**Kick-off: 3.5-inch freestyle FPV quadcopter**

Our specialist dealers want a ready-built quadcopter for experienced pilots who fly acrobatics through video goggles and crash weekly. It is a premium product: picture, handling and crash life sell it, though dealers will compare prices. Plan for 2,000 a year.

**Flying**
- Propellers of 3.5 inches (88.9 mm).
- Hover for 6 minutes. For a few seconds at a time, thrust of at least four times the take-off weight. Level speed of 90 km/h.
- No more than 240 g without battery.

**What it must accept**
- The pilot's own four-cell pack: 14.8 V (16.8 V full), 850 mAh, about 95 g, with an XT30 plug and a strap up to 20 mm wide. The strap pulls with 6 N in hard flying, and unplugging takes 15 N.
- The digital video set that dealers ask for. The camera is 20 mm wide, with two M2 holes 6 mm apart in each side. The transmitter is 30.5 x 32.5 x 14.5 mm, with four M1.6 holes on a 25.5 mm square. It has one antenna.
- A 2.4 GHz control receiver.

**Handling**
- With propellers and antenna on and the battery off, it fits a case pocket of 250 x 210 x 80 mm.
- The camera is set by hand anywhere from 10 to 40 degrees above level, stays there in flight, and is shielded from motor vibration.
- Settings are changed over USB-C without opening the body.
- A bent arm is changed at the field with hand keys and cutters, without soldering.

**Abuse**
- A hard landing puts 80 N upward on one corner. Nothing may stay bent.
- It flies in dry weather, over dust and cut grass.

Processes and suppliers are open. Please come back with a layout, the main sizes and an honest list of what is not yet proven.

**Design reasoning**

**Where four discs and a body fit**

The case pocket and the propellers settle the plan before anything else. Discs of 89 mm leave 161 mm between motor axes across the craft and 121 mm along it. A square of 131 mm would be 220 mm long over the discs and miss the 210 mm pocket. A square of 95 mm fits, but leaves only 6 mm between left and right discs, where the body has to stand. So I go wide: axes 131 mm apart across and 95 mm along. The discs then sweep 220 x 184 mm, with 6 mm between front and rear.

That leaves a slim body down the middle. I could stack the electronics, but a 14.5 mm transmitter, 2.5 mm of mount, a 1.6 mm board and its plug at 5.75 mm come to 24 mm, which would lift the lid and the battery by 4 mm. Instead the control board lies in a front bay and the transmitter in a rear one, both 20 mm high. The lid's underside is 28.3 mm above the ground and the propeller screws end at 26.5 mm, so a pack may overhang the discs. The strap passes under the lid between the middle standoffs, which leave 26 - 3.5 = 22.5 mm for its 20 mm.

**An arm that takes 80 N**

The motor sits 56 mm from the middle body screw on its side. A single strut 6 mm wide and 4 mm thick, carrying the landing alone, would see 80 x 56 / (3.8 x 4² / 6) = 442 MPa across that screw's hole. That is too near the 500 MPa or so at which 7075-T6 yields. A wider strut would cover more of the disc. I fork the arm instead: the 6 mm strut runs to the middle screw, and a 4.5 mm leg leaves it 28.5 mm from the motor for a second screw near the end of the body. The lone stretch then sees 80 x 28.5 / 16 = 142 MPa. I estimate that the whole arm bends at about 185 N, which a load test must confirm.

The arms are clamped under a 1.5 mm floor plate by a centre brace and two tie strips, also 1.5 mm. Eight M2 x 12 countersunk screws pass through 7 mm of plate and 5 mm into the standoffs. One flat arm, turned over, serves all four corners.

For the plates I weigh carbon laminate against 7075-T6 sheet. Laminate would save about 35 g by my estimate. Aluminium is equally strong along every leg of the fork, and an overloaded arm bends visibly instead of splintering. I take aluminium and pay in mass. All plates are routed from sheet, which needs no tooling and lets me cut windows freely. Square tab slots get drilled corners, since a cutter leaves a radius.

**Motors for a 3.5-inch propeller**

I want 5 N from each rotor. My estimate for a three-bladed propeller of 63.5 mm pitch is 35 mN m at 36,000 rpm. The pitch gives 0.0635 x 600 = 38 m/s, or 137 km/h before slip, but the plug can't feed all four motors at that speed; the list below allows for it.

The propeller is screwed straight to an outrunner; a reducer would only add mass and parts to break. At 3,100 rpm/V the motor gives 3.1 mN m per ampere: 18 mN m steadily at 6 A and 37 mN m at 12 A. Hover needs about 0.75 N a rotor, or 35 x 0.75 / 5 = 5 mN m. Full throttle leaves only 2 mN m in hand, and is for bursts.

The stator is 15 mm across, with twelve teeth inside fourteen magnets at a 0.2 mm gap. Two 2 x 5 x 2.5 mm ball bearings sit in the base's tube. Thrust pulls the rotor upward, so a clip and a shim under the lower bearing hold it. Drive torque passes from magnets to ring to bell to propeller screws, and the shaft carries none of it.

With 8,000 motors a year the 88,000 laminations are stamped and interlocked in the die. Base, bell, flux ring and shaft are turned. The propellers are moulded in polycarbonate, and their bores are drilled afterwards.

**Camera, plug and soft parts**

A clamped camera would pass motor vibration into the picture. I hold it between two silicone dampers, each with a plug that turns in a round window of a 2 mm cage plate. The flange is 1.8 mm thick in a 1.5 mm gap, and this squeeze gives the friction that keeps the angle. Two cross posts stop the tilt at 6 and 47 degrees.

Bumpers, battery-plug holder and antenna mount are injection moulded in TPU; at these numbers simple two-part moulds are worth having. The plug holder has barbs that catch in the XT30's finger recesses against the 15 N pull.

**Wires that must not meet a blade**

Motor leads lie on tape along the front arms and under glued channels on the rear ones, so what is free is too short to reach a disc. The camera's bundle needs slack for the tilt; its spare turn is tied in the waist. The battery leads have side bights, so that the lid can stand on edge beside the open bay while they are soldered. The USB-C socket hangs under the board and through the floor's front window, with its mouth 3.3 mm above the ground plane.

**Building and mending it**

Motors, board, cage and lid are sub-assemblies. Transmitter, receiver and board go on the floor plate first, while its underside is open. Then come arms, brace, strips and standoffs, then bumpers and motors on shared screws, the leads, the antennas, the cage and the lid. Propellers go on last.

To change an arm, the pilot takes out three motor screws and two arm screws, peels off the tape or channel and draws the arm out. The front left arm also has two cable ties to cut. The leads stay soldered.

**Against the brief**

- Propellers: met, 88.9 mm.
- Case pocket: met, 220 x 184 x 67 mm.
- Mass, 240 g: not shown yet. I set out for 185.5 g, but the pieces add up to about 204 g before cables and the board's small components, because of the aluminium plates. That leaves 36 g for the rest, which has to be added up, then weighed.
- Hover, 6 minutes: 0.85 Ah x 0.8 / 4 A gives 10 minutes; to be tested.
- Thrust, four times the weight: 20 N against about 3 N is 6.7 times, but draws up to 48 A through a plug rated at 30 A peak. Within 30 A I expect 20 x (30/48)^(2/3) = 14.6 N, still 4.9 times. So the board reads its current shunts and trims the throttle, to hold the battery's current to 30 A for up to 5 s at a time and to the plug's steady 15 A otherwise. The plug's heat has to be measured. To be tested.
- 90 km/h: to be tested. Before slip the pitch gives 137 x (30/48)^(1/3) = 117 km/h at 30 A, but only 137 x (15/48)^(1/3) = 93 km/h at 15 A, so the craft may hold 90 only in bursts. Either the propeller gets a coarser pitch, or the dealers say that bursts will do, which I must ask them.
- Camera, 10 to 40 degrees: met, 6 to 47. Grip and damping are to be tested.
- XT30 and strap width: met. Strap pull of 6 N and unplugging at 15 N: to be tested.
- Landing at 80 N: 142 MPa in the lone strut, and by my estimate the whole arm bends only at about 185 N. The 1.5 mm plates have still to be worked out; the whole joint is to be tested.
- Video set and receiver: met, the set on its own holes, the receiver taped to the floor plate.
- USB-C without opening: met, with the craft lifted or on its side.
- Arm change without soldering: open. Keys and cutters free the arm, but the pilot needs fresh tape or adhesive, and new ties for the front left arm. I must ask the dealers whether a repair kit is allowed.
- Dust and grass: the bearings are shielded, the windings open; to be tested.
- Cost: not costed.

Some weak spots stay open. Blade tips pass 1.9 mm from the antenna mount's sleeves; if blade and arm can flex that far, the sleeves must be thinner. An arm rings at about 320 Hz by my estimate, above the hover's 220 Hz but below full throttle's 600 Hz, so the throttle sweeps through it; if the shaking there proves harmful, the arm must be stiffened. In plan the front discs begin 72 degrees off the lens's axis, and a 155-degree lens may catch blades in its corners; its field has to be drawn over the discs, and the camera moved forward if need be. How long the board bears full throttle needs a bench test, and so does radio range, with the control antenna lying over a metal arm. The bumper moulds shut off at only 0.7 degrees at the mouth, which will wear; the mouth needs more slope. Without a fuse, a short after a crash would burn until someone pulled the plug. So a 30 A fuse, 10.1 mm long, is soldered to the board between the red lead's pad and all that it feeds. It is rated for the 30 A bursts and guards the board and the motor leads against a dead short; how fast it opens needs a bench test. A fault that draws less than 30 A does not open it, and can still burn a thin wire, such as the transmitter's supply on its 1 A plug, until someone pulls the battery's plug. That supply needs its own small fuse, which isn't in the model yet. The two leads from the plug to the board lie ahead of it, and for a short there pulling the plug is still the only hard stop, so the main fuse should move up to the plug. Losing the radio's signal for half a second stops the motors as its arming switch does, and they stay off until that switch has been set back, so that nobody reaches between turning blades. This has to be tried with the propellers off before release.

design.py (build123d, millimetres) builds the pieces and their assembly, and ends with product, the parts list, where each made piece names the folder of its shop programs. Its other words: bodies: what moves as one, the first standing still; joins: how the copies of a body hold; joints: a tree, each at 0 in the pose drawn; holds_by: the pair that keeps a setting, or hand, or load; stops: copies that meet at the end of a range; cables: drawn only; order: each copy with the way it comes from, and how far; show: about six seconds of the product at work; in_place: wound, tied or threaded where it sits; carries: the load of its use; yearly: how many are made in a year; spec: the ratings, loads, sizes and flows of such a product; drives: what moves each axis; tools: tool points with their payload; balances: it walks, flies, swims or balances. Part 1 of 2:

FILE: design.py
"""3.5-inch freestyle FPV quadcopter on a truss frame. The nose points to -y; the craft's own left is +x."""
import functools
import math

from build123d import *


# Screws
M2, M2_PITCH, M2_CORE, M2_CLEAR = 2, 0.4, 1.6, 2.2
BUTTON_D, BUTTON_H, SOCKET_AF = 3.5, 1.3, 1.3
SUNK_D = 4  # DIN 7991 M2, 90 degrees
NUT_AF, NUT_H, LOCK_NUT_H = 4, 1.6, 2.8

# The stack of plates, from the heads of the motor screws up
SOLE_T, ARM_T, BRACE_T, FLOOR_T, BAY_H, TOP_T = 1.5, 4, 1.5, 1.5, 20, 2
Z_SOLE = BUTTON_H
Z_ARM = Z_SOLE + SOLE_T
Z_BRACE = Z_ARM - BRACE_T
Z_DECK = Z_ARM + ARM_T
Z_BAY = Z_DECK + FLOOR_T
Z_TOP = Z_BAY + BAY_H
Z_ROOF = Z_TOP + TOP_T

# Plan of the frame
MOTOR_X, MOTOR_Y = 65.5, 47.5
MID_X, MID_Y = 21.3, 13  # the four screws of the centre brace
END_X, END_Y = 16, MOTOR_Y  # the screws of the tie strips
LOBE_R = 3.2  # plate left round each of these screws
WINDOW_R = 0.8
BAY_Y = 25.75  # middle of the front and the rear bay
STACK, SMALL_STACK = 25.5, 20  # standard square patterns for boards and video units

# Arm
ARM_ANGLE = math.degrees(math.atan2(MOTOR_Y - MID_Y, MOTOR_X - MID_X))
STRUT_W, FORK_W, FORK_AT, CROTCH_R = 6, 4.5, 28.5, 6  # FORK_AT: from the motor along the diagonal strut
ROOT_X, ROOT_R, EYE_R = 13.3, 1.5, 3
PAD_ANGLE = ARM_ANGLE - 45  # the horns and the motor screws stand at 45 degrees to the strut
PAD = [(2.5, -5, 6), (17.3, -2.3, 1.8), (17.3, 2.3, 1.8), (4.4, 4.4, 1.6), (2.3, 17.3, 1.8), (-2.3, 17.3, 1.8), (-4.4, 4.4, 1.6), (-9.5, 3, 1.8), (-9.5, -1, 1.8)]  # corners and radii
NECK_AT, NECK_R = (8.4, 7.4), 1.6  # where the pad meets the two edges of the strut
MOTOR_PCD, WIDE_PCD = 9, 12  # standard M2 motor patterns
SHAFT_RELIEF = 5  # for the shaft's end and its clip
BUMPER_WALL, BUMPER_MOUTH, BUMPER_PLAY = 1.25, 9, 0.05
DRAFT = 0.7

# Floor plate, top plate and brace
NOSE_Y, NOSE_X, NOSE_NOTCH_R, NOSE_NOTCH_Y = -62, 13.5, 8.3, -62.8
DIAMOND_Y, DIAMOND = 12.2, 8.1
SIDE_WINDOW = [(4.4, BAY_Y), (12.7, 16.8), (16, 19.5), (12.4, 34.3)]
END_WINDOW_TIP, END_WINDOW_X, END_WINDOW_YS = 32, 10.2, (-43.2, 41.8)  # the USB socket looks down through the front one
SPARE_HOLE_Y = 41.5  # a pair behind the rear bay
FLOOR_FLANK_R, WAIST_R, FLANK_R, TAIL_R = 65, 13.5, 38, 62
CAMERA_NOTCH_W, CAMERA_NOTCH_Y, CAMERA_NOTCH_R = 20.6, -42.5, 4
LEAD_WINDOW_W, LEAD_WINDOW_Y = 15.4, (-31.5, -9.5)
TOP_WINDOW = [(7.7, 0), (13.7, -4.4), (13.7, 4.4)]
TAIL_WINDOW = [(0, 32), (7.8, 41), (-7.8, 41)]
HOLDER_X, HOLDER_Y, HOLDER_STEP = 10.2, -27.8, 6.8  # the plug holder has three places
MOUNT_HOLE = (15.8, -15)  # for an action camera's mount
BRACE_END_R, BRACE_SIDE_R = 40, 45
BRACE_WINDOW = [(6.5, 0), (18.4, -7.2), (18.4, 7.2)]

# Standoffs and cage posts
POST_D, POST_TAP, POST_DRILL = 3.5, 6, 7.5

# Camera cage, in the y-z plane
CAGE_W, CAGE_T = 23, 2
CAGE_X = (CAGE_W + CAGE_T) / 2
CAMERA_Y, CAMERA_Z, TILT = -64.5, 23.5, 25
UPPER_POST, LOWER_POST = (-60.5, 35.8), (-74.5, 13.2)
FOOT_Y, HEAD_Y, TAB_L, TAB_PLAY, DOGBONE_D = -55.2, -36, 5.6, 0.1, 1.1
DAMPER_D, DAMPER_FLANGE_D, DAMPER_SQUEEZE = 11, 16, 0.3

# Camera (DJI O3), about its tilt axis
CAMERA_W, CAMERA_H, CAMERA_BACK, CAMERA_FRONT, CAMERA_CORNER = 20, 20.4, 7.5, 3, 3.2
LENS_D, LENS_AT, GLASS_D, HOOD_W, HOOD_L = 18.8, 9.3, 14.8, 7.6, 2.6
CROWN_RECESS_D, CROWN_RECESS_Y, BARREL_SEAM_Y, LENS_RINGS = 3.8, 0.7, -7.6, (12.6, 10.4)
CAMERA_SCREWS, CAMERA_TAP, GLAND_L, GLAND_Z = 6, 3.2, 1.5, 5

# Motor 1504, from its mounting face up
BASE_D, BASE_T, NOTCH_R = 12.6, 2.5, 2.2
SHOULDER_D, TUBE_D, TUBE_H, TUBE_BORE, TUBE_FLAT = 6.9, 6.4, 9.7, 4.2, 3  # the flat clocks the stator to the notch for the leads
BEARING_D, BEARING_W, RACE_D = 5, 2.5, 3.2  # MR52ZZ
BEARING_SEAT = BEARING_D - 0.01  # a light press fit
SHIM_T, CLIP_T, CLIP_D, GROOVE_D, GROOVE_W, GROOVE_LAND = 0.3, 0.4, 4, 1.5, 0.5, 0.8  # DIN 6799 1.5
GROOVE_TOP = -SHIM_T  # below the mounting face, so that the clip goes on from the side; the shim is picked for an end play of 0.05 to 0.15
SHAFT_FOOT = GROOVE_TOP - GROOVE_W - GROOVE_LAND
TEETH, STATOR_D, YOKE_D, TOOTH_W, SHOE_T, SLOT_MOUTH, STATOR_Z = 12, 15, 8.4, 1.4, 0.6, 0.9, 4.9
LAMINATION_T, LAMINATIONS = 0.35, 11
CORE_H = LAMINATION_T * LAMINATIONS
PEGS, PEG_D, PEG_H, PEG_R, PEG_ANGLE = 3, 0.6, 0.15, 3.85, 60  # half-sheared pegs interlock the sheets
COAT_T, COAT_BORE = 0.15, 7  # epoxy between core and wire; the bore and the rim stay bare
GLUE_GAP, EDGE = 0.04, 0.15  # EDGE: the lead-in of seats and shaft ends
# The coils stay 0.45 under the spokes, and 0.2 over a motor screw that has been run right through the bumper's sole.
COIL = [(4.4, 2.3, 5), (6.6, 3.4, 5.4)]  # radius, width and height at each end of a coil
TURNS, COIL_WIRE = 13, 0.25  # on each tooth, in the order AabBCcaABbcC; four coils in series make a phase, and the phases are joined in delta
POLES, AIR_GAP, MAGNET_T, MAGNET_H, MAGNET_ARC = 14, 0.2, 0.8, 4.5, 20
POCKET_W, POCKET_DEPTH, POCKET_OUT, POCKET_R = 3.1, 0.5, 9.15, 0.78  # the bell's comb sets the pitch and the height of the magnets
RING_BORE = STATOR_D + 2 * (AIR_GAP + MAGNET_T)
RING_D, RING_H, RING_PLAY = 18.4, 5.4, 0.02
RIM_D, RIM_Z, BELL_D, BELLY_Z, CROWN_D, CROWN_Z = 19.5, 3.4, 21, 6.6, 16.6, 11.2
SEAT_D, SEAT_Z, SEAT_STEP, HOLLOW_D = 8, 12.4, 0.6, 16
COLLAR_D, COLLAR_T = 2.8, 0.3  # of the shaft: the bell is pressed down to it, and it bears on the upper bearing's inner ring
CEILING_Z, STEP_Z = TUBE_H + COLLAR_T, RIM_Z + RING_H
MAGNET_Z = STEP_Z + POCKET_DEPTH - MAGNET_H / 2  # 0.2 above the middle of the core, which draws the rotor down on its bearing
VENT_IN, VENT_OUT, SPOKE_W, SPOKE_PAIR = 4.5, 7.8, 1.1, 50  # three pairs of spokes, SPOKE_PAIR degrees apart
SHAFT_D, STUD_D, STUD_L, PRESS = 2, 1.5, 5, 0.01
JOURNAL_D = SHAFT_D - 0.01  # a slip fit in both bearings: the rotor goes in by hand, and pulls out once its clip is off
PROP_SCREWS, PROP_SCREW_ANGLE = 5, -30  # standard T mount: 1.5 shaft and two M2 screws

# Propeller 3.5 x 2.5 x 3, from its seat up; the blade along +x turns clockwise
BLADES, PROP_D, PROP_PITCH, HUB_D, HUB_H, HUB_DRAFT, STUD_BORE = 3, 88.9, 63.5, 9.6, 6, 1.5, 1.55
STUD_MOUTH = 2  # the countersink under the hub, which also takes the sprue's root away
BLADE_PLAN = [  # radius, y of the leading and of the trailing edge, z midway between them, thickness
    (2.5, -2.7, 2.9, 3, 1.6), (8, -4.5, 4.4, 3.1, 1.4), (13, -5.1, 4.6, 3.3, 1.3), (19, -5.1, 4.3, 3.3, 1.2),
    (27, -4.5, 3.4, 3.1, 1.05), (36, -3.7, 2.7, 2.8, 0.9), (41.5, -2.7, 2.4, 2.8, 0.85), (PROP_D / 2, -0.3, 2.3, 2.6, 0.7)]
BLADE_DROP = 5  # from edge to edge, at most: the hub's height flattens the pitch near the root
AEROFOIL = [(0.08, 0.7), (0.3, 1), (0.6, 1), (0.85, 0.8)]  # share of the chord, and of the thickness beyond the edges'
BLADE_NOSE, BLADE_TAIL, CAMBER = 0.25, 0.4, 0.04  # the mould parts on the narrow land of the round nose and on the trailing edge

# Lead cover on the rear arms
COVER_W, COVER_BEVEL, COVER_H, COVER_WALL, COVER_L, COVER_AT = 6, 0.7, 2.8, 0.8, 24, 19.5

# Tail mount and video antenna
SLEEVE_GRIP = 0.1  # how much smaller the sleeves are than the standoffs; the plates keep the mount captive
TAIL_H, TAIL_WALL_Y, TAIL_HALF, TAIL_CREASE_R = 15.4, 47.4, 10.6, 1
TAIL_BACKS = [(0, 51.4), (3, 52.9), (TAIL_H, 54.7)]  # height and y of the flat panel at the back
TAIL_BEVEL, TAIL_BEVEL_H, BOSS_BLEND_D, BOSS_BLEND_AT = 1, 2.2, 9.6, 3.5
AERIAL_Y, AERIAL_Z, AERIAL_LEAN, AERIAL_BOSS_D, AERIAL_GRIP = 54.2, 30.4, 30, 6.6, 7
STEM_D, STEM_L, CAP_D, CAP_L, CAP_DOME = 3.8, 20, 15.6, 18, 2
AERIAL_BORE, COAX_D, COAX_WAY = 3.5, 1.1, 2.5

# Battery plug (XT30) and its holder
PLUG_W, PLUG_T, PLUG_H, PLUG_PINS, PLUG_PROUD, CUP_L = 10.2, 5.2, 9.6, 5, 1.6, 3
PLUG_GRIP, RECESS_W, RECESS_H, RECESS_DEPTH, RECESS_Z = 0.2, 6, 2.2, 0.4, 1  # the holder squeezes the plug and catches in its finger recesses
HOLDER_W, HOLDER_D, HOLDER_T, EAR_D, TOWER_W, TOWER_D, TOWER_H = 27.4, 10.8, 2, 9, 13.2, 8, 9.6
Z_PLUG = Z_ROOF + TOWER_H + PLUG_PROUD - PLUG_H

# Video unit (DJI O3) in the rear bay
VIDEO_W, VIDEO_L, VIDEO_H, VIDEO_SCREW, VIDEO_TAP = 30.5, 32.5, 14.5, 1.6, 3.5
VIDEO_PLUG_X, VIDEO_PLUG_Z = -8, 12.2

# Control board in the front bay, about its own middle
BOARD_W, BOARD_T, BOARD_R, GROMMET_HOLE = 36, 1.6, 3, 3
GROMMET_D, GROMMET_FOOT, GROMMET_HEAD, GROMMET_SQUEEZE = 4.5, 2.5, 1.5, 0.3
Z_BOARD = Z_BAY + GROMMET_FOOT
Z_PADS = Z_BOARD + BOARD_T
PHASE_X, PHASE_PITCH, NOSE_PHASE_X, PHASE_HOLE = 16.6, 3.9, 7.9, 1.1
BATTERY_X, BATTERY_Y, BATTERY_HOLE = 2.6, 12.9, 2.5
CAPACITOR_LEGS, CAPACITOR_Y, CAPACITOR_HOLE = 5, 16.6, 0.9
RADIO_XS, RADIO_Y, RADIO_HOLE = (10.1, 11.6, 13.1, 14.6), 16.8, 0.65
SOCKET_X, SOCKET_Y = -4.8, -7.4
FUSE_W, FUSE_L, FUSE_CAP, FUSE_Y = 3.1, 10.1, 2, 5  # in line with the red lead's pad, and clear of the soldering iron
CAPACITOR_D, CAPACITOR_L, CAPACITOR_Z, CAPACITOR_REACH, LEG_D = 10, 12.5, 2.4, 1.9, 0.6  # bedded 0.5 deep in a pad of foam tape, with 4 free behind its vent
SH_W, SH_T, SH_H, SH_PLUG_W, SH_PLUG_T, SH_PLUG_L, SH_DEPTH, SH_PITCH, SH_GRIP = 8, 2.9, 4.25, 7, 1.9, 4.5, 3, 1, 0.02  # JST SH, six ways
USB_W, USB_T, USB_MOUTH_W, USB_MOUTH_T, USB_TONGUE_W, USB_TONGUE_T, USB_DEPTH = 8.94, 3.16, 8.34, 2.56, 6.69, 0.7, 6.2  # USB Type-C receptacle
USB_Y, USB_H, USB_LEGS, USB_LEG_HOLE = -14.7, 7.5, (4.8, 4.3), 0.7  # it hangs under the board behind the front tie strip, and is plugged from below
USB_PEGS, USB_PEG_HOLE, USB_PEG_SLOT = 7.5, 0.66, (1, 0.58)  # as the socket's maker gives them

# Receiver and its T antenna
RECEIVER_W, RECEIVER_L, RECEIVER_H, RECEIVER_X, RECEIVER_Y = 10.5, 16, 2, 11, 1
UFL_AT, UFL_D = (2.5, 5.5), 2.6
TAPE_T, TAPE_W, TAPE_L = 2, 3, 6
DIPOLE_L, DIPOLE_D, DIPOLE_ANGLE, TEE_W, TEE_STEM, TEE_T, TEE_NECK = 51, 1.1, 48, 15, 8.5, 3, 2.2
NECK_X, NECK_Y, NECK_L = 5.7, 6, 1.9  # the necks on the bar and on the stem of the T
TIE_W, TIE_T, TIE_HEAD = 1.8, 0.7, (2.2, 2.8, 3)  # two miniature cable ties lie in these necks and strap the T to both struts
STEM_TIE_SIDES, BAR_TIE_SIDES = (-3.5, 2.7), (-1.6, 4.1)  # where the sides of each strut lie under its neck
STRIP_L, STRIP_W, STRIP_T, STRIPS_AT, FORK_STRIP_AT = 17, 4, 0.8, (20, 37.5), 12.5  # the bare front leads are bedded on tape

# Cables
LEAD_D, LEAD_PITCH, LEAD_ARCH, LEAD_LANE, LEAD_CRESTS = 1.2, 1.3, 3.8, 17.3, {1: 10.6, -1: 12.4}
BATTERY_LEAD_D, BATTERY_BEND, BATTERY_BIGHT, WIRE_D, HARNESS_Z, BUNDLE_D, BUNDLE_X, BUNDLE_LOOP = 2.3, 7.8, (17.5, 2), 0.6, 25, 2, 11.5, 13
BUNDLE_TIE_Y, BUNDLE_TIE_Z, BUNDLE_PITCH = -2, 22.5, 2.1  # a third cable tie closes the bundle's spare turn where one run lies on the other

CORNERS = [(1, -1), (-1, -1), (-1, 1), (1, 1)]  # front left, front right, rear right, rear left
MID_HOLES = [(sx * MID_X, sy * MID_Y) for sx, sy in CORNERS]
END_HOLES = [(sx * END_X, sy * END_Y) for sx, sy in CORNERS]
STACK_HOLES = [(sx * STACK / 2, sy * STACK / 2) for sx, sy in CORNERS]
UP = (Align.CENTER, Align.CENTER, Align.MIN)


def polar(radius, angle):
    return Vector(radius * math.cos(math.radians(angle)), radius * math.sin(math.radians(angle)))


def on_strut(along, aside=0.0):
    """A point of the rear left arm, from its motor toward the body; aside is positive toward the fork."""
    return Vector(MOTOR_X, MOTOR_Y) - polar(along, ARM_ANGLE) + polar(aside, ARM_ANGLE + 90)


def belt(circles):
    """The face inside a band that runs anticlockwise round circles (x, y, r); r < 0 is a hollow, r = 0 a sharp corner."""
    runs = []
    for (x0, y0, r0), (x1, y1, r1) in zip(circles, circles[1:] + circles[:1]):
        out = math.degrees(math.atan2(y1 - y0, x1 - x0) - math.acos(max(-1, min(1, round((r0 - r1) / math.hypot(x1 - x0, y1 - y0), 9)))))
        runs.append((Vector(x0, y0) + polar(r0, out), Vector(x1, y1) + polar(r1, out), polar(1, out + 90)))
    edges = []
    for (start, end, way), (onward, _, _) in zip(runs, runs[1:] + runs[:1]):
        if (end - start).length > 1e-4:
            edges.append(Edge.make_line(start, end))
        if (onward - end).length > 1e-4:
            edges.append(Edge.make_tangent_arc(end, way, onward))
    return Face(Wire(edges))


def hollow(a, b, radius):
    """The hollow of that radius which touches the lobes a and b of a band."""
    span, ra, rb = Vector(b[0] - a[0], b[1] - a[1]), a[2] + radius, b[2] + radius
    turn = math.atan2(span.Y, span.X) - math.acos((ra**2 + span.length**2 - rb**2) / (2 * ra * span.length))
    return a[0] + ra * math.cos(turn), a[1] + ra * math.sin(turn), -radius


def both_sides(half):
    """A band's circles on the +x side from nose to tail, completed by their mirror images."""
    return half + [(-x, y, r) for x, y, r in reversed(half) if abs(x) > 1e-6]


def rounded(corners, radius=WINDOW_R):
    """A polygon with rounded corners; a third number in a corner is its own radius."""
    with BuildSketch(mode=Mode.PRIVATE) as shape:
        area = sum(a[0] * b[1] - a[1] * b[0] for a, b in zip(corners, corners[1:] + corners[:1]))
        Polygon(*[c[:2] for c in (corners if area > 0 else corners[::-1])], align=None)
        for x, y, *own in corners:
            if r := own[0] if own else radius:
                fillet(shape.vertices().sort_by_distance((x, y, 0))[0], r)
    return shape.face()


def flipped(corners, sx, sy):
    return [(sx * x, sy * y) for x, y in corners]


def tab_slots(y):
    """The two slots for the cage's tabs, with a drilled relief in each corner."""
    with BuildSketch(mode=Mode.PRIVATE) as slots:
        with Locations((CAGE_X, y), (-CAGE_X, y)):
            Rectangle(CAGE_T + 2 * TAB_PLAY, TAB_L + 2 * TAB_PLAY)
            with GridLocations(CAGE_T + 2 * TAB_PLAY, TAB_L + 2 * TAB_PLAY, 2, 2):
                Circle(DOGBONE_D / 2)
    return slots.sketch


# ---------------------------------------------------------------- frame plates
PAD_PLACE = Location((MOTOR_X, MOTOR_Y, 0), (0, 0, PAD_ANGLE))
MOTOR_SCREW_ANGLES = (0, 90, 180)


def pad_outline():
    """The motor pad with a stub of its strut, about the motor; x lies along the side horn."""
    edge = lambda along, side: tuple(polar(along, 225) + polar(side * STRUT_W / 2, 135))[:2]
    return rounded([*PAD, (*edge(NECK_AT[0], 1), NECK_R), (*edge(2 * BUMPER_MOUTH, 1), 0), (*edge(2 * BUMPER_MOUTH, -1), 0), (*edge(NECK_AT[1], -1), NECK_R)])


def make_arm():
    fork, eye = on_strut(FORK_AT), Vector(END_X, END_Y)
    across = (eye - fork).normalized().rotate(Axis.Z, 90) * FORK_W / 2
    root = [on_strut((MOTOR_X - ROOT_X - side * math.sin(math.radians(ARM_ANGLE))) / math.cos(math.radians(ARM_ANGLE)), side) for side in (STRUT_W / 2, -STRUT_W / 2)]
    neck = [on_strut(BUMPER_MOUTH, side) for side in (-STRUT_W / 2, STRUT_W / 2)]
    with BuildPart() as arm:
        with BuildSketch() as plan:
            add(rounded([*((p.X, p.Y, ROOT_R) for p in root), *((p.X, p.Y, 0) for p in neck)]))
            add(rounded([(p.X, p.Y) for p in (fork + across, fork - across, eye - across, eye + across)], 0))
            with Locations(eye):
                Circle(EYE_R)
            add(PAD_PLACE * pad_outline())
            for near, radius in ((on_strut(FORK_AT - 1, STRUT_W / 2), CROTCH_R), (on_strut(FORK_AT + 4, STRUT_W / 2), WINDOW_R)):
                fillet(plan.vertices().sort_by_distance(near)[0], radius)
        extrude(amount=ARM_T)
        with Locations((MID_X, MID_Y), eye):
            Hole(M2_CLEAR / 2)
        with BuildSketch(Plane(PAD_PLACE)):
            Circle(SHAFT_RELIEF / 2)
            for angle in MOTOR_SCREW_ANGLES:
                with Locations(polar((MOTOR_PCD + WIDE_PCD) / 4, angle)):
                    SlotCenterToCenter((WIDE_PCD - MOTOR_PCD) / 2, M2_CLEAR, rotation=angle)
        extrude(amount=ARM_T, mode=Mode.SUBTRACT)
    return arm.part


FRONT_LOBE, FORE_LOBE, AFT_LOBE, REAR_LOBE = (END_X, -END_Y, LOBE_R), (MID_X, -MID_Y, LOBE_R), (MID_X, MID_Y, LOBE_R), (END_X, END_Y, LOBE_R)
AFT_FLANK = [FORE_LOBE, hollow(FORE_LOBE, AFT_LOBE, WAIST_R), AFT_LOBE, hollow(AFT_LOBE, REAR_LOBE, FLANK_R), REAR_LOBE]
FLOOR_HOLES = [*MID_HOLES, *END_HOLES, *((x, bay + y) for bay in (-BAY_Y, BAY_Y) for x, y in STACK_HOLES),
               *((sx * SMALL_STACK / 2, bay + sy * SMALL_STACK / 2) for bay in (-BAY_Y, 0, BAY_Y) for sx, sy in CORNERS), (STACK / 2, SPARE_HOLE_Y), (-STACK / 2, SPARE_HOLE_Y)]
TOP_HOLES = [*END_HOLES[:2], *((sx * HOLDER_X, HOLDER_Y + k * HOLDER_STEP) for sx in (1, -1) for k in range(3)), *((sx * MOUNT_HOLE[0], MOUNT_HOLE[1]) for sx in (1, -1))]
TOP_SUNK = [*MID_HOLES, *END_HOLES[2:]]


def make_floor_plate():
    with BuildPart() as plate:
        with BuildSketch():
            add(belt(both_sides([(0, NOSE_NOTCH_Y, -NOSE_NOTCH_R), (NOSE_NOTCH_R + 2.5, NOSE_Y + 2, 2), (NOSE_X, NOSE_Y + LOBE_R, LOBE_R),
                                 FRONT_LOBE, hollow(FRONT_LOBE, FORE_LOBE, FLOOR_FLANK_R), *AFT_FLANK])))
            for sy, end in zip((-1, 1), END_WINDOW_YS):
                add(rounded([(DIAMOND, sy * DIAMOND_Y), (0, sy * DIAMOND_Y + DIAMOND), (-DIAMOND, sy * DIAMOND_Y), (0, sy * DIAMOND_Y - DIAMOND)]), mode=Mode.SUBTRACT)
                add(rounded([(0, sy * END_WINDOW_TIP), (END_WINDOW_X, end), (-END_WINDOW_X, end)]), mode=Mode.SUBTRACT)
            for corner in CORNERS:
                add(rounded(flipped(SIDE_WINDOW, *corner)), mode=Mode.SUBTRACT)
            add(tab_slots(FOOT_Y), mode=Mode.SUBTRACT)
        extrude(amount=FLOOR_T)
        with Locations(*FLOOR_HOLES):
            Hole(M2_CLEAR / 2)
    return plate.part


def make_top_plate():
    horn = (CAMERA_NOTCH_W / 2 + 1, -END_Y - LOBE_R + 1, 1)
    with BuildPart() as plate:
        with BuildSketch():
            add(belt(both_sides([(CAMERA_NOTCH_W / 2 - CAMERA_NOTCH_R, CAMERA_NOTCH_Y - CAMERA_NOTCH_R, -CAMERA_NOTCH_R), horn, FRONT_LOBE,
                                 hollow(FRONT_LOBE, FORE_LOBE, FLANK_R), *AFT_FLANK, hollow(REAR_LOBE, (-END_X, END_Y, LOBE_R), TAIL_R)])))
            with Locations((0, sum(LEAD_WINDOW_Y) / 2)):
                RectangleRounded(LEAD_WINDOW_W, LEAD_WINDOW_Y[1] - LEAD_WINDOW_Y[0], WINDOW_R, mode=Mode.SUBTRACT)
            for window in (TOP_WINDOW, flipped(TOP_WINDOW, -1, 1), TAIL_WINDOW):
                add(rounded(window), mode=Mode.SUBTRACT)
            add(tab_slots(HEAD_Y), mode=Mode.SUBTRACT)
        extrude(amount=TOP_T)
        with Locations(*TOP_HOLES):
            Hole(M2_CLEAR / 2)
        with Locations(*[(x, y, TOP_T) for x, y in TOP_SUNK]):
            CounterSinkHole(M2_CLEAR / 2, SUNK_D / 2, counter_sink_angle=90)
    return plate.part


def make_centre_brace():
    with BuildPart() as brace:
        with BuildSketch():
            add(belt(both_sides([hollow((-MID_X, -MID_Y, LOBE_R), FORE_LOBE, BRACE_END_R), FORE_LOBE, hollow(FORE_LOBE, AFT_LOBE, BRACE_SIDE_R),
                                 AFT_LOBE, hollow(AFT_LOBE, (-MID_X, MID_Y, LOBE_R), BRACE_END_R)])))
            for sx in (1, -1):
                add(rounded(flipped(BRACE_WINDOW, sx, 1)), mode=Mode.SUBTRACT)
        extrude(amount=BRACE_T)
        with Locations(*[(x, y, BRACE_T) for x, y in MID_HOLES]):
            CounterSinkHole(M2_CLEAR / 2, SUNK_D / 2, counter_sink_angle=90)
    return brace.part


def make_tie_strip():
    with BuildPart() as strip:
        with BuildSketch():
            SlotCenterToCenter(2 * END_X, 2 * LOBE_R)
        extrude(amount=BRACE_T)
        with Locations((END_X, 0, BRACE_T), (-END_X, 0, BRACE_T)):
            CounterSinkHole(M2_CLEAR / 2, SUNK_D / 2, counter_sink_angle=90)
    return strip.part


CAGE_RELIEFS = [(FOOT_Y + TAB_L / 2, Z_BAY), (FOOT_Y - TAB_L / 2, Z_BAY), (HEAD_Y - TAB_L / 2, Z_TOP)]  # no shoulder behind the upper tab: the spanner needs that room
CAGE_PROFILE = [  # the craft's y and z
    (*LOWER_POST, 3), (NOSE_Y + 0.5, Z_BAY, 0), (FOOT_Y - TAB_L / 2, Z_BAY, 0), (FOOT_Y - TAB_L / 2 + 0.3, Z_DECK + 0.3, 0.3), (FOOT_Y + TAB_L / 2 - 0.3, Z_DECK + 0.3, 0.3),
    (FOOT_Y + TAB_L / 2, Z_BAY, 0), (FOOT_Y + 5.5, Z_BAY, 0), (-42, 15, -8), (HEAD_Y + TAB_L / 2 - 2, Z_TOP - 2, 2), (HEAD_Y + TAB_L / 2, Z_TOP, 0),
    (HEAD_Y + TAB_L / 2 - 0.3, Z_ROOF - 0.3, 0.3), (HEAD_Y - TAB_L / 2 + 0.3, Z_ROOF - 0.3, 0.3), (HEAD_Y - TAB_L / 2, Z_TOP, 0), (-END_Y - LOBE_R - 0.8, Z_TOP + 1, -1),
    (*UPPER_POST, 3.3), (CAMERA_Y - 3.5, CAMERA_Z + 2, 6.5)]


def make_cage_plate():
    with BuildPart() as plate:
        with BuildSketch():
            add(belt(CAGE_PROFILE))
        extrude(amount=CAGE_T)
        with Locations(*CAGE_RELIEFS):
            Hole(DOGBONE_D / 2)
        with Locations(UPPER_POST, LOWER_POST):
            Hole(M2_CLEAR / 2)
        with Locations((CAMERA_Y, CAMERA_Z)):
            Hole(DAMPER_D / 2)
    return plate.part


def tapped_post(length):
    with BuildPart() as post:
        Cylinder(POST_D / 2, length, align=UP)
        chamfer(post.edges().filter_by(GeomType.CIRCLE), 0.2)
        with Locations(Plane.XY.offset(length), Plane.XY.reverse()):
            Hole(M2 / 2, POST_TAP)
            Hole(M2_CORE / 2, POST_DRILL)
    return post.part


def make_standoff():
    return tapped_post(BAY_H)


def make_cage_post():
    return tapped_post(CAGE_W)


# ---------------------------------------------------------------- soft holders
@functools.cache
def make_bumper_a():
    """Cups the motor pad of the rear left and the front right arm."""
    with BuildPart() as bumper:
        with BuildSketch(Plane.XY.offset(SOLE_T + ARM_T)):
            add(pad_outline())
            offset(amount=BUMPER_WALL)
            with Locations(polar(BUMPER_MOUTH, 225)):
                Rectangle(30, 30, rotation=225, align=(Align.MIN, Align.CENTER), mode=Mode.SUBTRACT)
        extrude(amount=SOLE_T + ARM_T, dir=(0, 0, -1), taper=DRAFT)
        with BuildSketch(Plane.XY.offset(SOLE_T + ARM_T)):
            add(pad_outline())
            offset(amount=BUMPER_PLAY + ARM_T * math.tan(math.radians(DRAFT)))
        extrude(amount=ARM_T, dir=(0, 0, -1), taper=DRAFT, mode=Mode.SUBTRACT)
        with Locations(*[polar(MOTOR_PCD / 2, angle) for angle in MOTOR_SCREW_ANGLES]):
            Hole(M2_CLEAR / 2)
    return bumper.part


def make_bumper_b():
    return mirror(make_bumper_a(), Plane.XZ)


AERIAL_PLACE = Location((0, AERIAL_Y, AERIAL_Z), (-AERIAL_LEAN, 0, 0))


TAIL_MOUTH = Plane(Pos(0, 0, TAIL_H - Z_TOP) * AERIAL_PLACE)


def tail_bevels():
    """What is bevelled off the top of the back panel, on either side of the antenna's boss."""
    back = TAIL_BACKS[-1][1]
    with BuildPart(mode=Mode.PRIVATE) as bevels:
        with BuildSketch(Plane.YZ.offset(BOSS_BLEND_D / 2)):
            add(rounded([(back - TAIL_BEVEL, TAIL_H), (back + TAIL_BEVEL, TAIL_H), (back, TAIL_H - 1.3 * TAIL_BEVEL_H)], 0))
        extrude(amount=END_X - BOSS_BLEND_D / 2)
        mirror(about=Plane.YZ)
    return bevels.part


def tail_moulding():
    """Two sleeves on the rear standoffs, the wall between them, and the boss for the antenna."""
    with BuildPart() as mount:
        for z, back in TAIL_BACKS:
            less = (TAIL_H - z) * math.tan(math.radians(DRAFT))
            with BuildSketch(Plane.XY.offset(z)):
                add(belt(both_sides([(END_X - LOBE_R - 2.5, TAIL_WALL_Y - 2, -2 - less), (END_X, END_Y, LOBE_R - less), (TAIL_HALF, back - TAIL_CREASE_R, TAIL_CREASE_R)])))
        loft(ruled=True)
        add(tail_bevels(), mode=Mode.SUBTRACT)
        with BuildSketch(TAIL_MOUTH):
            Circle(AERIAL_BOSS_D / 2)
        extrude(amount=-AERIAL_GRIP)
        for depth, width in ((0.3, AERIAL_BOSS_D - 0.2), (BOSS_BLEND_AT, BOSS_BLEND_D - 0.2), (AERIAL_GRIP - 0.3, AERIAL_BOSS_D - 0.2)):  # the boss flares into the wall
            with BuildSketch(TAIL_MOUTH.offset(-depth)):
                Ellipse(width / 2, AERIAL_BOSS_D / 2 - 0.2)
        loft()
        with Locations((END_X, END_Y), (-END_X, END_Y)):
            Hole((POST_D - SLEEVE_GRIP) / 2)
    return mount.part


def make_tail_mount():
    with BuildPart() as mount:
        add(tail_moulding())
        with Locations(TAIL_MOUTH):
            Hole(AERIAL_BORE / 2, AERIAL_GRIP)
            Hole(COAX_WAY / 2, 3 * AERIAL_GRIP)
        with Locations(TAIL_MOUTH.offset(-AERIAL_GRIP).reverse()):
            Cone(AERIAL_BORE / 2, 0, AERIAL_BORE / 2 / math.tan(math.radians(59)), align=UP, mode=Mode.SUBTRACT)
    return mount.part


def plug_outline(play=0.0):
    """The section of an XT30 plug: its round end is the minus side."""
    w, t = PLUG_W / 2 + play, PLUG_T / 2 + play
    return rounded([(-w, -t, 1.8), (w, -t, 0.5), (w, t, 0.5), (-w, t, 1.8)])


def make_plug_holder():
    with BuildPart() as holder:
        with BuildSketch():
            side = [(TOWER_W / 2 + 0.6, HOLDER_D / 2, 1.5), (TOWER_W / 2 + 2, EAR_D / 2, 1.5), (HOLDER_W / 2, EAR_D / 2, 3)]
            side += [(x, -y, r) for x, y, r in reversed(side)]
            add(rounded(side + [(-x, -y, r) for x, y, r in side]))
        extrude(amount=HOLDER_T)
        with BuildSketch():
            RectangleRounded(TOWER_W, TOWER_D, 1.5)
        extrude(amount=TOWER_H, taper=DRAFT)
        chamfer(holder.edges().group_by(Axis.Z)[-1], 0.4)
        with BuildSketch(Plane.XY.offset(Z_PLUG - Z_ROOF)):
            add(plug_outline(-PLUG_GRIP / 2))
        extrude(amount=PLUG_H, mode=Mode.SUBTRACT)
        foot, wall = Z_PLUG - Z_ROOF + RECESS_Z + 0.1, PLUG_T / 2
        with BuildSketch(Plane.YZ):  # two barbs take the pull of unplugging
            for sy in (1, -1):
                add(rounded(flipped([(wall, foot), (wall - RECESS_DEPTH, foot), (wall - RECESS_DEPTH, foot + 0.8), (wall, foot + RECESS_H - 0.2)], sy, 1), 0))
        extrude(amount=RECESS_W / 2 - 0.2, both=True)
        with BuildSketch():  # the way for the leads leaves a ledge that takes the push of the battery's socket
            RectangleRounded(PLUG_W - 1.6, PLUG_T - 1.4, 1.2)
        extrude(amount=TOWER_H, mode=Mode.SUBTRACT)
        with Locations((HOLDER_X, 0), (-HOLDER_X, 0)):
            Hole(M2_CLEAR / 2)
    return holder.part


DAMPER_FLANGE_T = (CAGE_W - CAMERA_W) / 2 + DAMPER_SQUEEZE


def make_camera_damper():
    """The flange is squeezed between camera and cage plate, and the plug turns stiffly in the plate's window."""
    with BuildPart() as damper:
        Cylinder(DAMPER_FLANGE_D / 2, DAMPER_FLANGE_T, align=UP)
        Cylinder(DAMPER_D / 2, (CAGE_W - CAMERA_W) / 2 + CAGE_T, align=UP)
        with GridLocations(CAMERA_SCREWS, 0, 2, 1):
            Hole(M2 / 2 + 0.05)
    return damper.part


COVER_SIDE = [(COVER_W / 2 - COVER_WALL - 0.3, COVER_H - COVER_WALL), (COVER_W / 2 - COVER_WALL, COVER_H - COVER_WALL - 0.3), (COVER_W / 2 - COVER_WALL, 0),
              (COVER_W / 2, 0), (COVER_W / 2, COVER_H - COVER_BEVEL), (COVER_W / 2 - COVER_BEVEL, COVER_H)]
COVER_SECTION = COVER_SIDE + [(-x, y) for x, y in reversed(COVER_SIDE)]


def make_lead_cover():
    with BuildPart() as cover:
        with BuildSketch(Plane.YZ):
            Polygon(*COVER_SECTION, align=None)
        extrude(amount=COVER_L)
    return cover.part


# ---------------------------------------------------------------- motor
def base_outline():
    with BuildSketch(mode=Mode.PRIVATE) as plan:
        Circle(BASE_D / 2)
        with PolarLocations(BASE_D / 2, 4, 45):
            Circle(NOTCH_R, mode=Mode.SUBTRACT)
        fillet([v for v in plan.vertices() if min(abs(v.X), abs(v.Y)) > 1 and math.hypot(v.X, v.Y) > BASE_D / 2 - 0.01], 0.8)
    return plan.face()


def make_motor_base():
    with BuildPart() as base:
        extrude(base_outline(), BASE_T)
        Cylinder(SHOULDER_D / 2, STATOR_Z, align=UP)
        Cylinder(TUBE_D / 2, TUBE_H, align=UP)
        Hole(TUBE_BORE / 2)
        with Locations(Plane.XY.offset(TUBE_H), Plane.XY.reverse()):
            Hole(BEARING_SEAT / 2, BEARING_W)
        chamfer([e for e in base.edges().filter_by(GeomType.CIRCLE) if e.radius <= TUBE_D / 2 + 0.01 and e.is_closed and e.arc_center.Z in (0, TUBE_H)], EDGE)
        with Locations((TUBE_FLAT, 0, STATOR_Z)):
            Box(TUBE_D, TUBE_D, TUBE_H, align=(Align.MIN, Align.CENTER, Align.MIN), mode=Mode.SUBTRACT)
        with PolarLocations(MOTOR_PCD / 2, 4):
            Hole(M2 / 2)
    return base.part


def slot_corners():
    """The winding slot between two teeth, on the +x axis, with its mouth carried on past the rim."""
    half = 180 / TEETH
    flank = [Vector(r, -TOOTH_W / 2).rotate(Axis.Z, half) for r in (YOKE_D / 2, STATOR_D / 2 - SHOE_T - 0.15)]
    side = [(flank[0].X, flank[0].Y, 0.25), (flank[1].X, flank[1].Y, 0.25), (STATOR_D / 2 - SHOE_T + 0.1, SLOT_MOUTH / 2, 0), (STATOR_D / 2 + 0.3, SLOT_MOUTH / 2, 0)]
    return [(x, -y, r) for x, y, r in side] + side[::-1]


def stator_bore():
    with BuildSketch(mode=Mode.PRIVATE) as bore:
        Circle((TUBE_D + GLUE_GAP) / 2)
        with Locations((TUBE_FLAT + GLUE_GAP / 2, 0)):
            Rectangle(TUBE_D, TUBE_D, align=(Align.MIN, Align.CENTER), mode=Mode.SUBTRACT)
    return bore.face()


@functools.cache
def make_lamination():
    with BuildPart() as sheet:
        with BuildSketch():
            Circle(STATOR_D / 2)
            add(stator_bore(), mode=Mode.SUBTRACT)
            slot = rounded(slot_corners())
            with PolarLocations(0, TEETH, 180 / TEETH):
                add(slot, mode=Mode.SUBTRACT)
        extrude(amount=LAMINATION_T)
        for z, d, mode in ((0, PEG_D, Mode.ADD), (LAMINATION_T, PEG_D - PRESS, Mode.SUBTRACT)):  # each peg is pressed into the pit of the sheet below
            with BuildSketch(Plane.XY.offset(z)):
                with PolarLocations(PEG_R, PEGS, PEG_ANGLE):
                    Circle(d / 2)
            extrude(amount=-PEG_H, mode=mode)
    return sheet.part


def make_stator_coat():
    """Lines every slot and covers both ends of the stack; the epoxy rounds the corners that the wire bends over, which are drawn square"""
    with BuildPart() as coat:
        with BuildSketch(Plane.XY.offset(-COAT_T)):
            Circle(STATOR_D / 2)
            Circle(COAT_BORE / 2, mode=Mode.SUBTRACT)
            with BuildSketch(mode=Mode.PRIVATE) as lined:
                add(rounded(slot_corners()))
                offset(amount=-COAT_T, kind=Kind.INTERSECTION)
            with PolarLocations(0, TEETH, 180 / TEETH):
                add(lined.sketch, mode=Mode.SUBTRACT)
        extrude(amount=CORE_H + 2 * COAT_T)
        with BuildSketch():
            Circle(STATOR_D / 2)
            slot = rounded(slot_corners())
            with PolarLocations(0, TEETH, 180 / TEETH):
                add(slot, mode=Mode.SUBTRACT)
        extrude(amount=CORE_H, mode=Mode.SUBTRACT)
        with BuildSketch():
            with PolarLocations(PEG_R, PEGS, PEG_ANGLE):
                Circle(PEG_D / 2)
        extrude(amount=-PEG_H, mode=Mode.SUBTRACT)
    return coat.part


def make_winding():
    """Twelve coils, and the crossover wires that join them above the yoke; each coil is drawn as one solid"""
    with BuildPart() as coil:
        for radius, width, height in COIL:
            with BuildSketch(Plane.YZ.offset(radius)):
                RectangleRounded(width, height, 0.4 * width)
        loft()
        Box(STATOR_D, TOOTH_W + 2 * COAT_T, CORE_H + 2 * COAT_T, mode=Mode.SUBTRACT)
    with BuildPart() as winding:
        with PolarLocations(0, TEETH):
            add(coil.part)
        with BuildSketch(Plane.XY.offset(CORE_H / 2 + COAT_T)):
            Circle(COIL[0][0] + 0.3)
            Circle(COIL[0][0] - 0.3, mode=Mode.SUBTRACT)
        extrude(amount=0.3)
    return winding.part


def vents():
    with BuildSketch(mode=Mode.PRIVATE) as plan:
        Circle(VENT_OUT)
        Circle(VENT_IN, mode=Mode.SUBTRACT)
        for side in (1, -1):
            with PolarLocations(VENT_OUT, 3, side * SPOKE_PAIR / 2):
                Rectangle(2 * VENT_OUT, SPOKE_W, mode=Mode.SUBTRACT)
        fillet(plan.vertices(), WINDOW_R)
    return plan.sketch


PROP_HOLES = [polar(side * PROP_SCREWS / 2, PROP_SCREW_ANGLE) for side in (1, -1)]
BELL_ARC = [(RIM_D / 2, RIM_Z), (BELL_D / 2, BELLY_Z), (CROWN_D / 2, CROWN_Z)]


def magnet_pocket():
    """One gap of the comb, on the +x axis; it opens into the hollow of the bell."""
    return rounded([(POCKET_OUT - 1.1 * POCKET_W, -POCKET_W / 2), (POCKET_OUT, -POCKET_W / 2), (POCKET_OUT, POCKET_W / 2), (POCKET_OUT - 1.1 * POCKET_W, POCKET_W / 2)], POCKET_R)


def make_bell():
    bore = (RING_D + RING_PLAY) / 2
    with BuildPart() as bell:
        with BuildSketch(Plane.XZ):
            with BuildLine():
                ThreePointArc(*BELL_ARC)
                Polyline(BELL_ARC[2], (SEAT_D / 2, SEAT_Z - SEAT_STEP), (SEAT_D / 2, SEAT_Z), (SHAFT_D / 2, SEAT_Z), (SHAFT_D / 2, CEILING_Z + EDGE), (SHAFT_D / 2 + EDGE, CEILING_Z),
                         (HOLLOW_D / 2, CEILING_Z), (HOLLOW_D / 2, STEP_Z), (bore, STEP_Z), (bore, RIM_Z + EDGE), (bore + EDGE, RIM_Z), BELL_ARC[0])
            make_face()
        revolve(axis=Axis.Z)
        extrude(vents(), SEAT_Z, mode=Mode.SUBTRACT)
        with BuildSketch(Plane.XY.offset(STEP_Z)):
            pocket = magnet_pocket()
            with PolarLocations(0, POLES):
                add(pocket)
        extrude(amount=POCKET_DEPTH, mode=Mode.SUBTRACT)
        with Locations(*PROP_HOLES):
            Hole(M2 / 2, 2 * SEAT_Z)
    return bell.part


def ring(outer, bore, height, lead_in=0.0):
    with BuildPart() as part:
        with BuildSketch():
            Circle(outer / 2)
            Circle(bore / 2, mode=Mode.SUBTRACT)
        extrude(amount=height)
        if lead_in:
            chamfer([e for e in part.edges().filter_by(GeomType.CIRCLE) if e.radius > outer / 2 - 0.01], lead_in)
    return part.part


def make_flux_ring():
    return ring(RING_D, RING_BORE, RING_H, EDGE)


def make_magnet():
    with BuildPart() as magnet:
        with BuildSketch(Plane.XZ.rotated((0, 0, -MAGNET_ARC / 2))):
            with Locations((RING_BORE / 2 - GLUE_GAP / 2, 0)):
                Rectangle(MAGNET_T - GLUE_GAP / 2, MAGNET_H, align=(Align.MAX, Align.CENTER))
        revolve(axis=Axis.Z, revolution_arc=MAGNET_ARC)
    return magnet.part


def make_shaft():
    journal, seat, stud, tip = JOURNAL_D / 2, (SHAFT_D + PRESS) / 2, STUD_D / 2, SEAT_Z + STUD_L
    with BuildPart() as shaft:
        with BuildSketch(Plane.XZ):
            Polygon((0, SHAFT_FOOT), (journal - EDGE, SHAFT_FOOT), (journal, SHAFT_FOOT + EDGE), (journal, TUBE_H), (COLLAR_D / 2, TUBE_H), (COLLAR_D / 2, CEILING_Z),
                    (seat, CEILING_Z), (seat, SEAT_Z - seat + stud), (stud, SEAT_Z), (stud, tip - EDGE), (stud - EDGE, tip), (0, tip), align=None)
        revolve(axis=Axis.Z)
        with BuildSketch(Plane.XY.offset(GROOVE_TOP)):
            Circle(SHAFT_D)
            Circle(GROOVE_D / 2, mode=Mode.SUBTRACT)
        extrude(amount=-GROOVE_W, mode=Mode.SUBTRACT)
    return shaft.part


def make_bearing_outer_ring():
    return ring(BEARING_D, RACE_D + 0.1, BEARING_W, EDGE)


def make_bearing_inner_ring():
    return ring(RACE_D, SHAFT_D, BEARING_W)


def make_shim():
    return ring(RACE_D - 0.2, SHAFT_D + 0.05, SHIM_T)


def make_shaft_clip():
    with BuildPart() as clip:
        with BuildSketch():
            Circle(CLIP_D / 2)
            Circle(GROOVE_D / 2, mode=Mode.SUBTRACT)
            Rectangle(CLIP_D, 0.85 * GROOVE_D, align=(Align.MIN, Align.CENTER), mode=Mode.SUBTRACT)
        extrude(amount=CLIP_T)
    return clip.part


# ---------------------------------------------------------------- propeller
def blade_section(radius, lead_y, trail_y, z, thickness):
    """Sets a section at the propeller's pitch: radius, y and z of the leading edge, y and z of the trailing edge, thickness."""
    drop = min(BLADE_DROP, (trail_y - lead_y) * PROP_PITCH / (2 * math.pi * radius))
    return radius, lead_y, z + drop / 2, trail_y, z - drop / 2, thickness


BLADE = [blade_section(*row) for row in BLADE_PLAN]


def camber_point(row, share):
    """The y and z of a blade's mean line, from 0 at the leading edge to 1 at the trailing edge."""
    _, lead_y, lead_z, trail_y, trail_z, _ = row
    return lead_y + share * (trail_y - lead_y), lead_z + share * (trail_z - lead_z) + 4 * share * (1 - share) * CAMBER * (trail_y - lead_y)


def blade_skin(row, side):
    """The points of a section's upper (1) or lower (-1) face, from the nose to the trailing edge."""
    chord = Vector(row[3] - row[1], row[4] - row[2])
    edges = lambda share: BLADE_NOSE + share * (BLADE_TAIL - BLADE_NOSE)
    return [Vector(*camber_point(row, share)) + (0, side * (edges(share) + full * (row[5] - edges(share))) / 2 * chord.length / chord.X) for share, full in [(0, 0), *AEROFOIL, (1, 0)]]


@functools.cache
def propeller_moulding():
    """Hub and blades as they leave the mould, before the shaft's bore is drilled."""
    with BuildPart() as blade:
        for row in BLADE:
            upper, lower = blade_skin(row, 1), blade_skin(row, -1)
            with BuildSketch(Plane.YZ.offset(row[0])):
                with BuildLine():
                    for skin in (upper, lower):
                        add(Edge.make_spline(skin, parameters=[math.sqrt(share) for share in (0, *dict(AEROFOIL), 1)]))
                    Line(upper[0], lower[0])
                    Line(upper[-1], lower[-1])
                make_face()
        loft()
    with BuildPart() as propeller:
        Cone(HUB_D / 2, HUB_D / 2 - HUB_H * math.tan(math.radians(HUB_DRAFT)), HUB_H, rotation=(0, 0, 60), align=UP)
        with PolarLocations(0, BLADES):
            add(blade.part)
        with Locations(*PROP_HOLES):
            Hole(M2_CLEAR / 2)
    return propeller.part

@functools.cache
def make_propeller_cw():
    with BuildPart() as propeller:
        add(propeller_moulding())
        with Locations(Plane.XY.reverse()):
            CounterSinkHole(STUD_BORE / 2, STUD_MOUTH / 2, counter_sink_angle=90)
    return propeller.part


def make_propeller_ccw():
    return mirror(make_propeller_cw(), Plane.XZ)


# ---------------------------------------------------------------- board and bought units
PHASE_PADS = [[(sx * PHASE_X, k * PHASE_PITCH) for k in (2, 1, 0)] if sy > 0 else [(sx * PHASE_X, -PHASE_PITCH), (sx * PHASE_X, -2 * PHASE_PITCH), (sx * NOSE_PHASE_X, -PHASE_X)]
              for sx, sy in CORNERS]  # three for each motor


def make_control_board():
    with BuildPart() as board:
        with BuildSketch():
            RectangleRounded(BOARD_W, BOARD_W, BOARD_R)
        extrude(amount=BOARD_T)
        for places, hole in ((STACK_HOLES, GROMMET_HOLE), (sum(PHASE_PADS, []), PHASE_HOLE), ([(sx * BATTERY_X, BATTERY_Y) for sx in (1, -1)], BATTERY_HOLE),
                             ([(sx * CAPACITOR_LEGS / 2, CAPACITOR_Y) for sx in (1, -1)], CAPACITOR_HOLE), ([(x, RADIO_Y) for x in RADIO_XS], RADIO_HOLE),
                             ([(sx * USB_LEGS[0] / 2, USB_Y + sy * USB_LEGS[1] / 2) for sx, sy in CORNERS], USB_LEG_HOLE), ([(-USB_PEGS / 2, USB_Y)], USB_PEG_HOLE)):
            with Locations(*places):
                Hole(hole / 2)
        with BuildSketch():
            with Locations((USB_PEGS / 2, USB_Y)):
                SlotOverall(*USB_PEG_SLOT)
        extrude(amount=BOARD_T, mode=Mode.SUBTRACT)
    return board.part


def make_grommet():
    with BuildPart() as grommet:
        Cylinder(GROMMET_D / 2, GROMMET_FOOT, align=UP)
        with Locations((0, 0, GROMMET_FOOT)):
            Cylinder(GROMMET_HOLE / 2, BOARD_T, align=UP)
        with Locations((0, 0, GROMMET_FOOT + BOARD_T)):
            Cone(GROMMET_D / 2 - 0.2, GROMMET_D / 2 - 0.5, GROMMET_HEAD, align=UP)
        Hole(M2 / 2 + 0.05)
    return grommet.part


def make_capacitor():
    """Lies behind the board; the origin is between its legs, on the board's upper face."""
    with BuildPart() as capacitor:
        with BuildSketch(Plane.XZ.offset(-CAPACITOR_REACH)):
            with Locations((0, CAPACITOR_Z)):
                Circle(CAPACITOR_D / 2)
        extrude(amount=-CAPACITOR_L)
        fillet(capacitor.edges().filter_by(GeomType.CIRCLE), 0.6)
        for x in (CAPACITOR_LEGS / 2, -CAPACITOR_LEGS / 2):
            with BuildLine() as leg:
                FilletPolyline((x, 0, -BOARD_T - 0.5), (x, 0, CAPACITOR_Z), (x, CAPACITOR_REACH + 0.5, CAPACITOR_Z), radius=1)
            with BuildSketch(Plane.XY.offset(-BOARD_T - 0.5)):
                with Locations((x, 0)):
                    Circle(LEG_D / 2)
            sweep(path=leg.line)
    return capacitor.part


def make_fuse():
    """A ceramic brick along y, with a metal cap on each end."""
    with BuildPart() as fuse:
        with Locations((0, 0, 0.1)):
            Box(FUSE_W - 0.2, FUSE_L - 1, FUSE_W - 0.2, align=UP)
        with Locations((0, (FUSE_L - FUSE_CAP) / 2, 0), (0, (FUSE_CAP - FUSE_L) / 2, 0)):
            Box(FUSE_W, FUSE_CAP, FUSE_W, align=UP)
    return fuse.part


def make_harness_socket():
    with BuildPart() as socket:
        Box(SH_W, SH_T, SH_H, align=UP)
        with Locations((0, 0, SH_H - SH_DEPTH)):
            Box(SH_PLUG_W, SH_PLUG_T, SH_DEPTH, align=UP, mode=Mode.SUBTRACT)
        with GridLocations(SH_PITCH, 0, 6, 1):
            Box(WIRE_D + 0.1, WIRE_D + 0.1, SH_H, align=UP, mode=Mode.SUBTRACT)  # each contact runs through the floor to its pad
    return socket.part


def make_harness_plug():
    with BuildPart() as plug:
        Box(SH_PLUG_W + SH_GRIP, SH_PLUG_T, SH_PLUG_L, align=UP)
        chamfer(plug.edges().group_by(Axis.Z)[0], 0.3)
        with Locations((0, 0, SH_DEPTH + 0.5)):
            Box(SH_W, SH_PLUG_T, SH_PLUG_L - SH_DEPTH - 0.5, align=UP)
        with GridLocations(SH_PITCH, 0, 6, 1):
            Box(WIRE_D + 0.1, WIRE_D + 0.1, SH_PLUG_L, align=UP, mode=Mode.SUBTRACT)  # a wire with its crimped contact lies in each cavity
    return plug.part


def make_usb_socket():
    """Stands on the board at z = 0, with its four shell legs through it."""
    with BuildPart() as socket:
        with BuildSketch():
            SlotOverall(USB_W, USB_T)
        extrude(amount=USB_H)
        with BuildSketch(Plane.XY.offset(USB_H)):
            SlotOverall(USB_MOUTH_W, USB_MOUTH_T)
        extrude(amount=-USB_DEPTH, mode=Mode.SUBTRACT)
        Box(USB_TONGUE_W, USB_TONGUE_T, USB_H - 1.7, align=UP)
        with GridLocations(USB_LEGS[0], 0, 2, 1):
            Box(USB_LEG_HOLE, USB_LEGS[1] + USB_LEG_HOLE, 0.5, align=UP)
        with BuildSketch():
            with GridLocations(*USB_LEGS, 2, 2):
                Circle(USB_LEG_HOLE / 2 - 0.1)
        extrude(amount=-BOARD_T)
    return socket.part


def make_battery_plug():
    with BuildPart() as plug:
        extrude(plug_outline(), PLUG_H)
        extrude(Pos(0, 0, PLUG_H) * plug_outline(-0.45), -6, mode=Mode.SUBTRACT)
        with Locations((0, PLUG_T / 2, RECESS_Z), (0, -PLUG_T / 2, RECESS_Z)):
            Box(RECESS_W, 2 * RECESS_DEPTH, RECESS_H, align=UP, mode=Mode.SUBTRACT)
        with Locations((0, 0, -CUP_L)):
            with GridLocations(PLUG_PINS, 0, 2, 1):
                Cylinder(1, PLUG_H + 2.2, align=UP)  # pin
                Cylinder(1.4, CUP_L, align=UP)  # solder cup
    return plug.part


def make_video_unit():
    with BuildPart() as unit:
        with BuildSketch():
            RectangleRounded(VIDEO_W, VIDEO_L, 2.5)
        extrude(amount=VIDEO_H)
        chamfer(unit.edges().group_by(Axis.Z)[0] + unit.edges().group_by(Axis.Z)[-1], 0.5)
        with Locations((0, 0, VIDEO_H)):
            with GridLocations(2.5, 0, 8, 1):
                Box(1.2, VIDEO_L - 8, 1.6, mode=Mode.SUBTRACT)  # cooling grooves
        with Locations((VIDEO_PLUG_X, -VIDEO_L / 2, VIDEO_PLUG_Z)):
            Box(SH_PLUG_W, 2 * SH_DEPTH, SH_PLUG_T, mode=Mode.SUBTRACT)
        with BuildSketch(Plane.YZ.offset(VIDEO_W / 2)):
            with Locations((4, 9)):
                SlotOverall(8.4, 2.6)  # USB-C
        extrude(amount=-5, mode=Mode.SUBTRACT)
        with Locations(Plane.XY.reverse()):
            with Locations(*STACK_HOLES):
                Hole(VIDEO_SCREW / 2, VIDEO_TAP)
    return unit.part


def make_video_antenna():
    with BuildPart() as antenna:
        with BuildSketch(Plane.XZ):
            with BuildLine():
                Polyline((0, STEM_L + CAP_L + CAP_DOME), (0, -AERIAL_GRIP), (STEM_D / 2, -AERIAL_GRIP), (STEM_D / 2, STEM_L), (CAP_D / 2 - 1.2, STEM_L),
                         (CAP_D / 2 - 0.2, STEM_L + 1), (CAP_D / 2, STEM_L + CAP_L))
                TangentArc((0, STEM_L + CAP_L + CAP_DOME), (CAP_D / 2, STEM_L + CAP_L), tangent=(1, 0))
            make_face()
        revolve(axis=Axis.Z)
    return antenna.part


def make_camera():
    """Looks along -y; the origin lies on the tilt axis."""
    with BuildPart() as camera:
        with BuildSketch():
            Polygon((GLASS_D / 2, 1 - LENS_AT), (GLASS_D / 2, -LENS_AT), (GLASS_D / 2 + 0.7, -LENS_AT), (GLASS_D / 2 + 1, -LENS_AT - HOOD_L), (LENS_D / 2 - 0.2, -LENS_AT - HOOD_L),
                    (LENS_D / 2, -LENS_AT), (LENS_D / 2, BARREL_SEAM_Y - 0.3), (LENS_D / 2 - 0.3, BARREL_SEAM_Y), (LENS_D / 2, BARREL_SEAM_Y + 0.3),
                    (LENS_D / 2, -CAMERA_FRONT - 2), (LENS_D / 2 - 1, -CAMERA_FRONT - 1.5), (LENS_D / 2 - 1, 0), (0, 0), (0, 1 - LENS_AT), align=None)
        revolve(axis=Axis.Y)
        with BuildSketch():  # leaves the two petals of the lens hood
            for sx in (1, -1):
                add(rounded(flipped([(HOOD_W / 2 + 1, -LENS_AT - 0.1), (HOOD_W / 2 - 0.3, -LENS_AT - HOOD_L - 1), (LENS_D, -LENS_AT - HOOD_L - 1), (LENS_D, -LENS_AT - 0.1)], sx, 1), 0.5))
        extrude(amount=LENS_D, both=True, mode=Mode.SUBTRACT)
        with BuildSketch(Plane.XZ.offset(-CAMERA_BACK)) as case:
            Rectangle(CAMERA_W, CAMERA_H)
            chamfer(case.vertices(), CAMERA_CORNER)
            fillet(case.vertices(), 2.5)
        extrude(amount=CAMERA_BACK + CAMERA_FRONT)
        fillet(camera.edges().group_by(Axis.Y)[-1], 1.5)
        with Locations((0, CROWN_RECESS_Y, CAMERA_H / 2)):
            Hole(CROWN_RECESS_D / 2, 0.3)
        with Locations(Plane.XZ.offset(-CAMERA_BACK - GLAND_L)):
            with Locations((0, GLAND_Z)):
                Cylinder(2, 2, align=UP)  # gland of the coaxial bundle
        with Locations(Plane.YZ.offset(CAMERA_W / 2), Plane.YZ.offset(-CAMERA_W / 2).reverse()):
            with GridLocations(0, CAMERA_SCREWS, 1, 2):
                Hole(M2 / 2, CAMERA_TAP)
    return camera.part


def make_lens():
    with BuildPart() as lens:
        with BuildSketch():
            with BuildLine():
                bezel, dome = (d / 2 for d in LENS_RINGS)
                Polyline((0, -LENS_AT - 1.4), (0, 1 - LENS_AT), (GLASS_D / 2, 1 - LENS_AT), (GLASS_D / 2, 0.3 - LENS_AT), (bezel, 0.1 - LENS_AT), (bezel, -LENS_AT - 0.2),
                         (dome, -LENS_AT - 0.4), (dome, -LENS_AT - 0.6))
                TangentArc((0, -LENS_AT - 1.4), (dome, -LENS_AT - 0.6), tangent=(1, 0))
            make_face()
        revolve(axis=Axis.Y)
    return lens.part


def make_receiver():
    with BuildPart() as receiver:
        Box(RECEIVER_W, RECEIVER_L, RECEIVER_H, align=UP)
        fillet(receiver.edges().filter_by(Axis.Y), 0.6)
        with Locations((*UFL_AT, RECEIVER_H)):
            Cylinder(UFL_D / 2, 1.8, align=UP)  # U.FL socket with the antenna's plug
    return receiver.part


def make_receiver_antenna():
    """A dipole along x, moulded into a T whose stem points to +y."""
    with BuildPart() as antenna:
        with BuildSketch():
            add(rounded([(-TEE_W / 2, -1.4, 0.5), (0, -2.4, 20), (TEE_W / 2, -1.4, 0.5), (TEE_W / 2, 1.4, 0.5), (1.5, 1.4, 2.5), (1.5, TEE_STEM, 0.5),
                         (-1.5, TEE_STEM, 0.5), (-1.5, 1.4, 2.5), (-TEE_W / 2, 1.4, 0.5)]))
        extrude(amount=TEE_T / 2, both=True)
        chamfer(antenna.edges().group_by(Axis.Z)[-1], 0.4)
        with BuildSketch(Plane.YZ):  # a neck near each of the three ends
            Rectangle(1.6 * TEE_T, 1.6 * TEE_T)
            RectangleRounded(TEE_NECK, TEE_NECK, 0.6, mode=Mode.SUBTRACT)
        neck = extrude(amount=NECK_L / 2, both=True, mode=Mode.PRIVATE)
        with Locations(Pos(NECK_X, 0), Pos(-NECK_X, 0), Pos(0, NECK_Y) * Rot(0, 0, 90)):
            add(neck, mode=Mode.SUBTRACT)
        Cylinder(DIPOLE_D / 2, DIPOLE_L, rotation=(0, 90, 0))
    return antenna.part
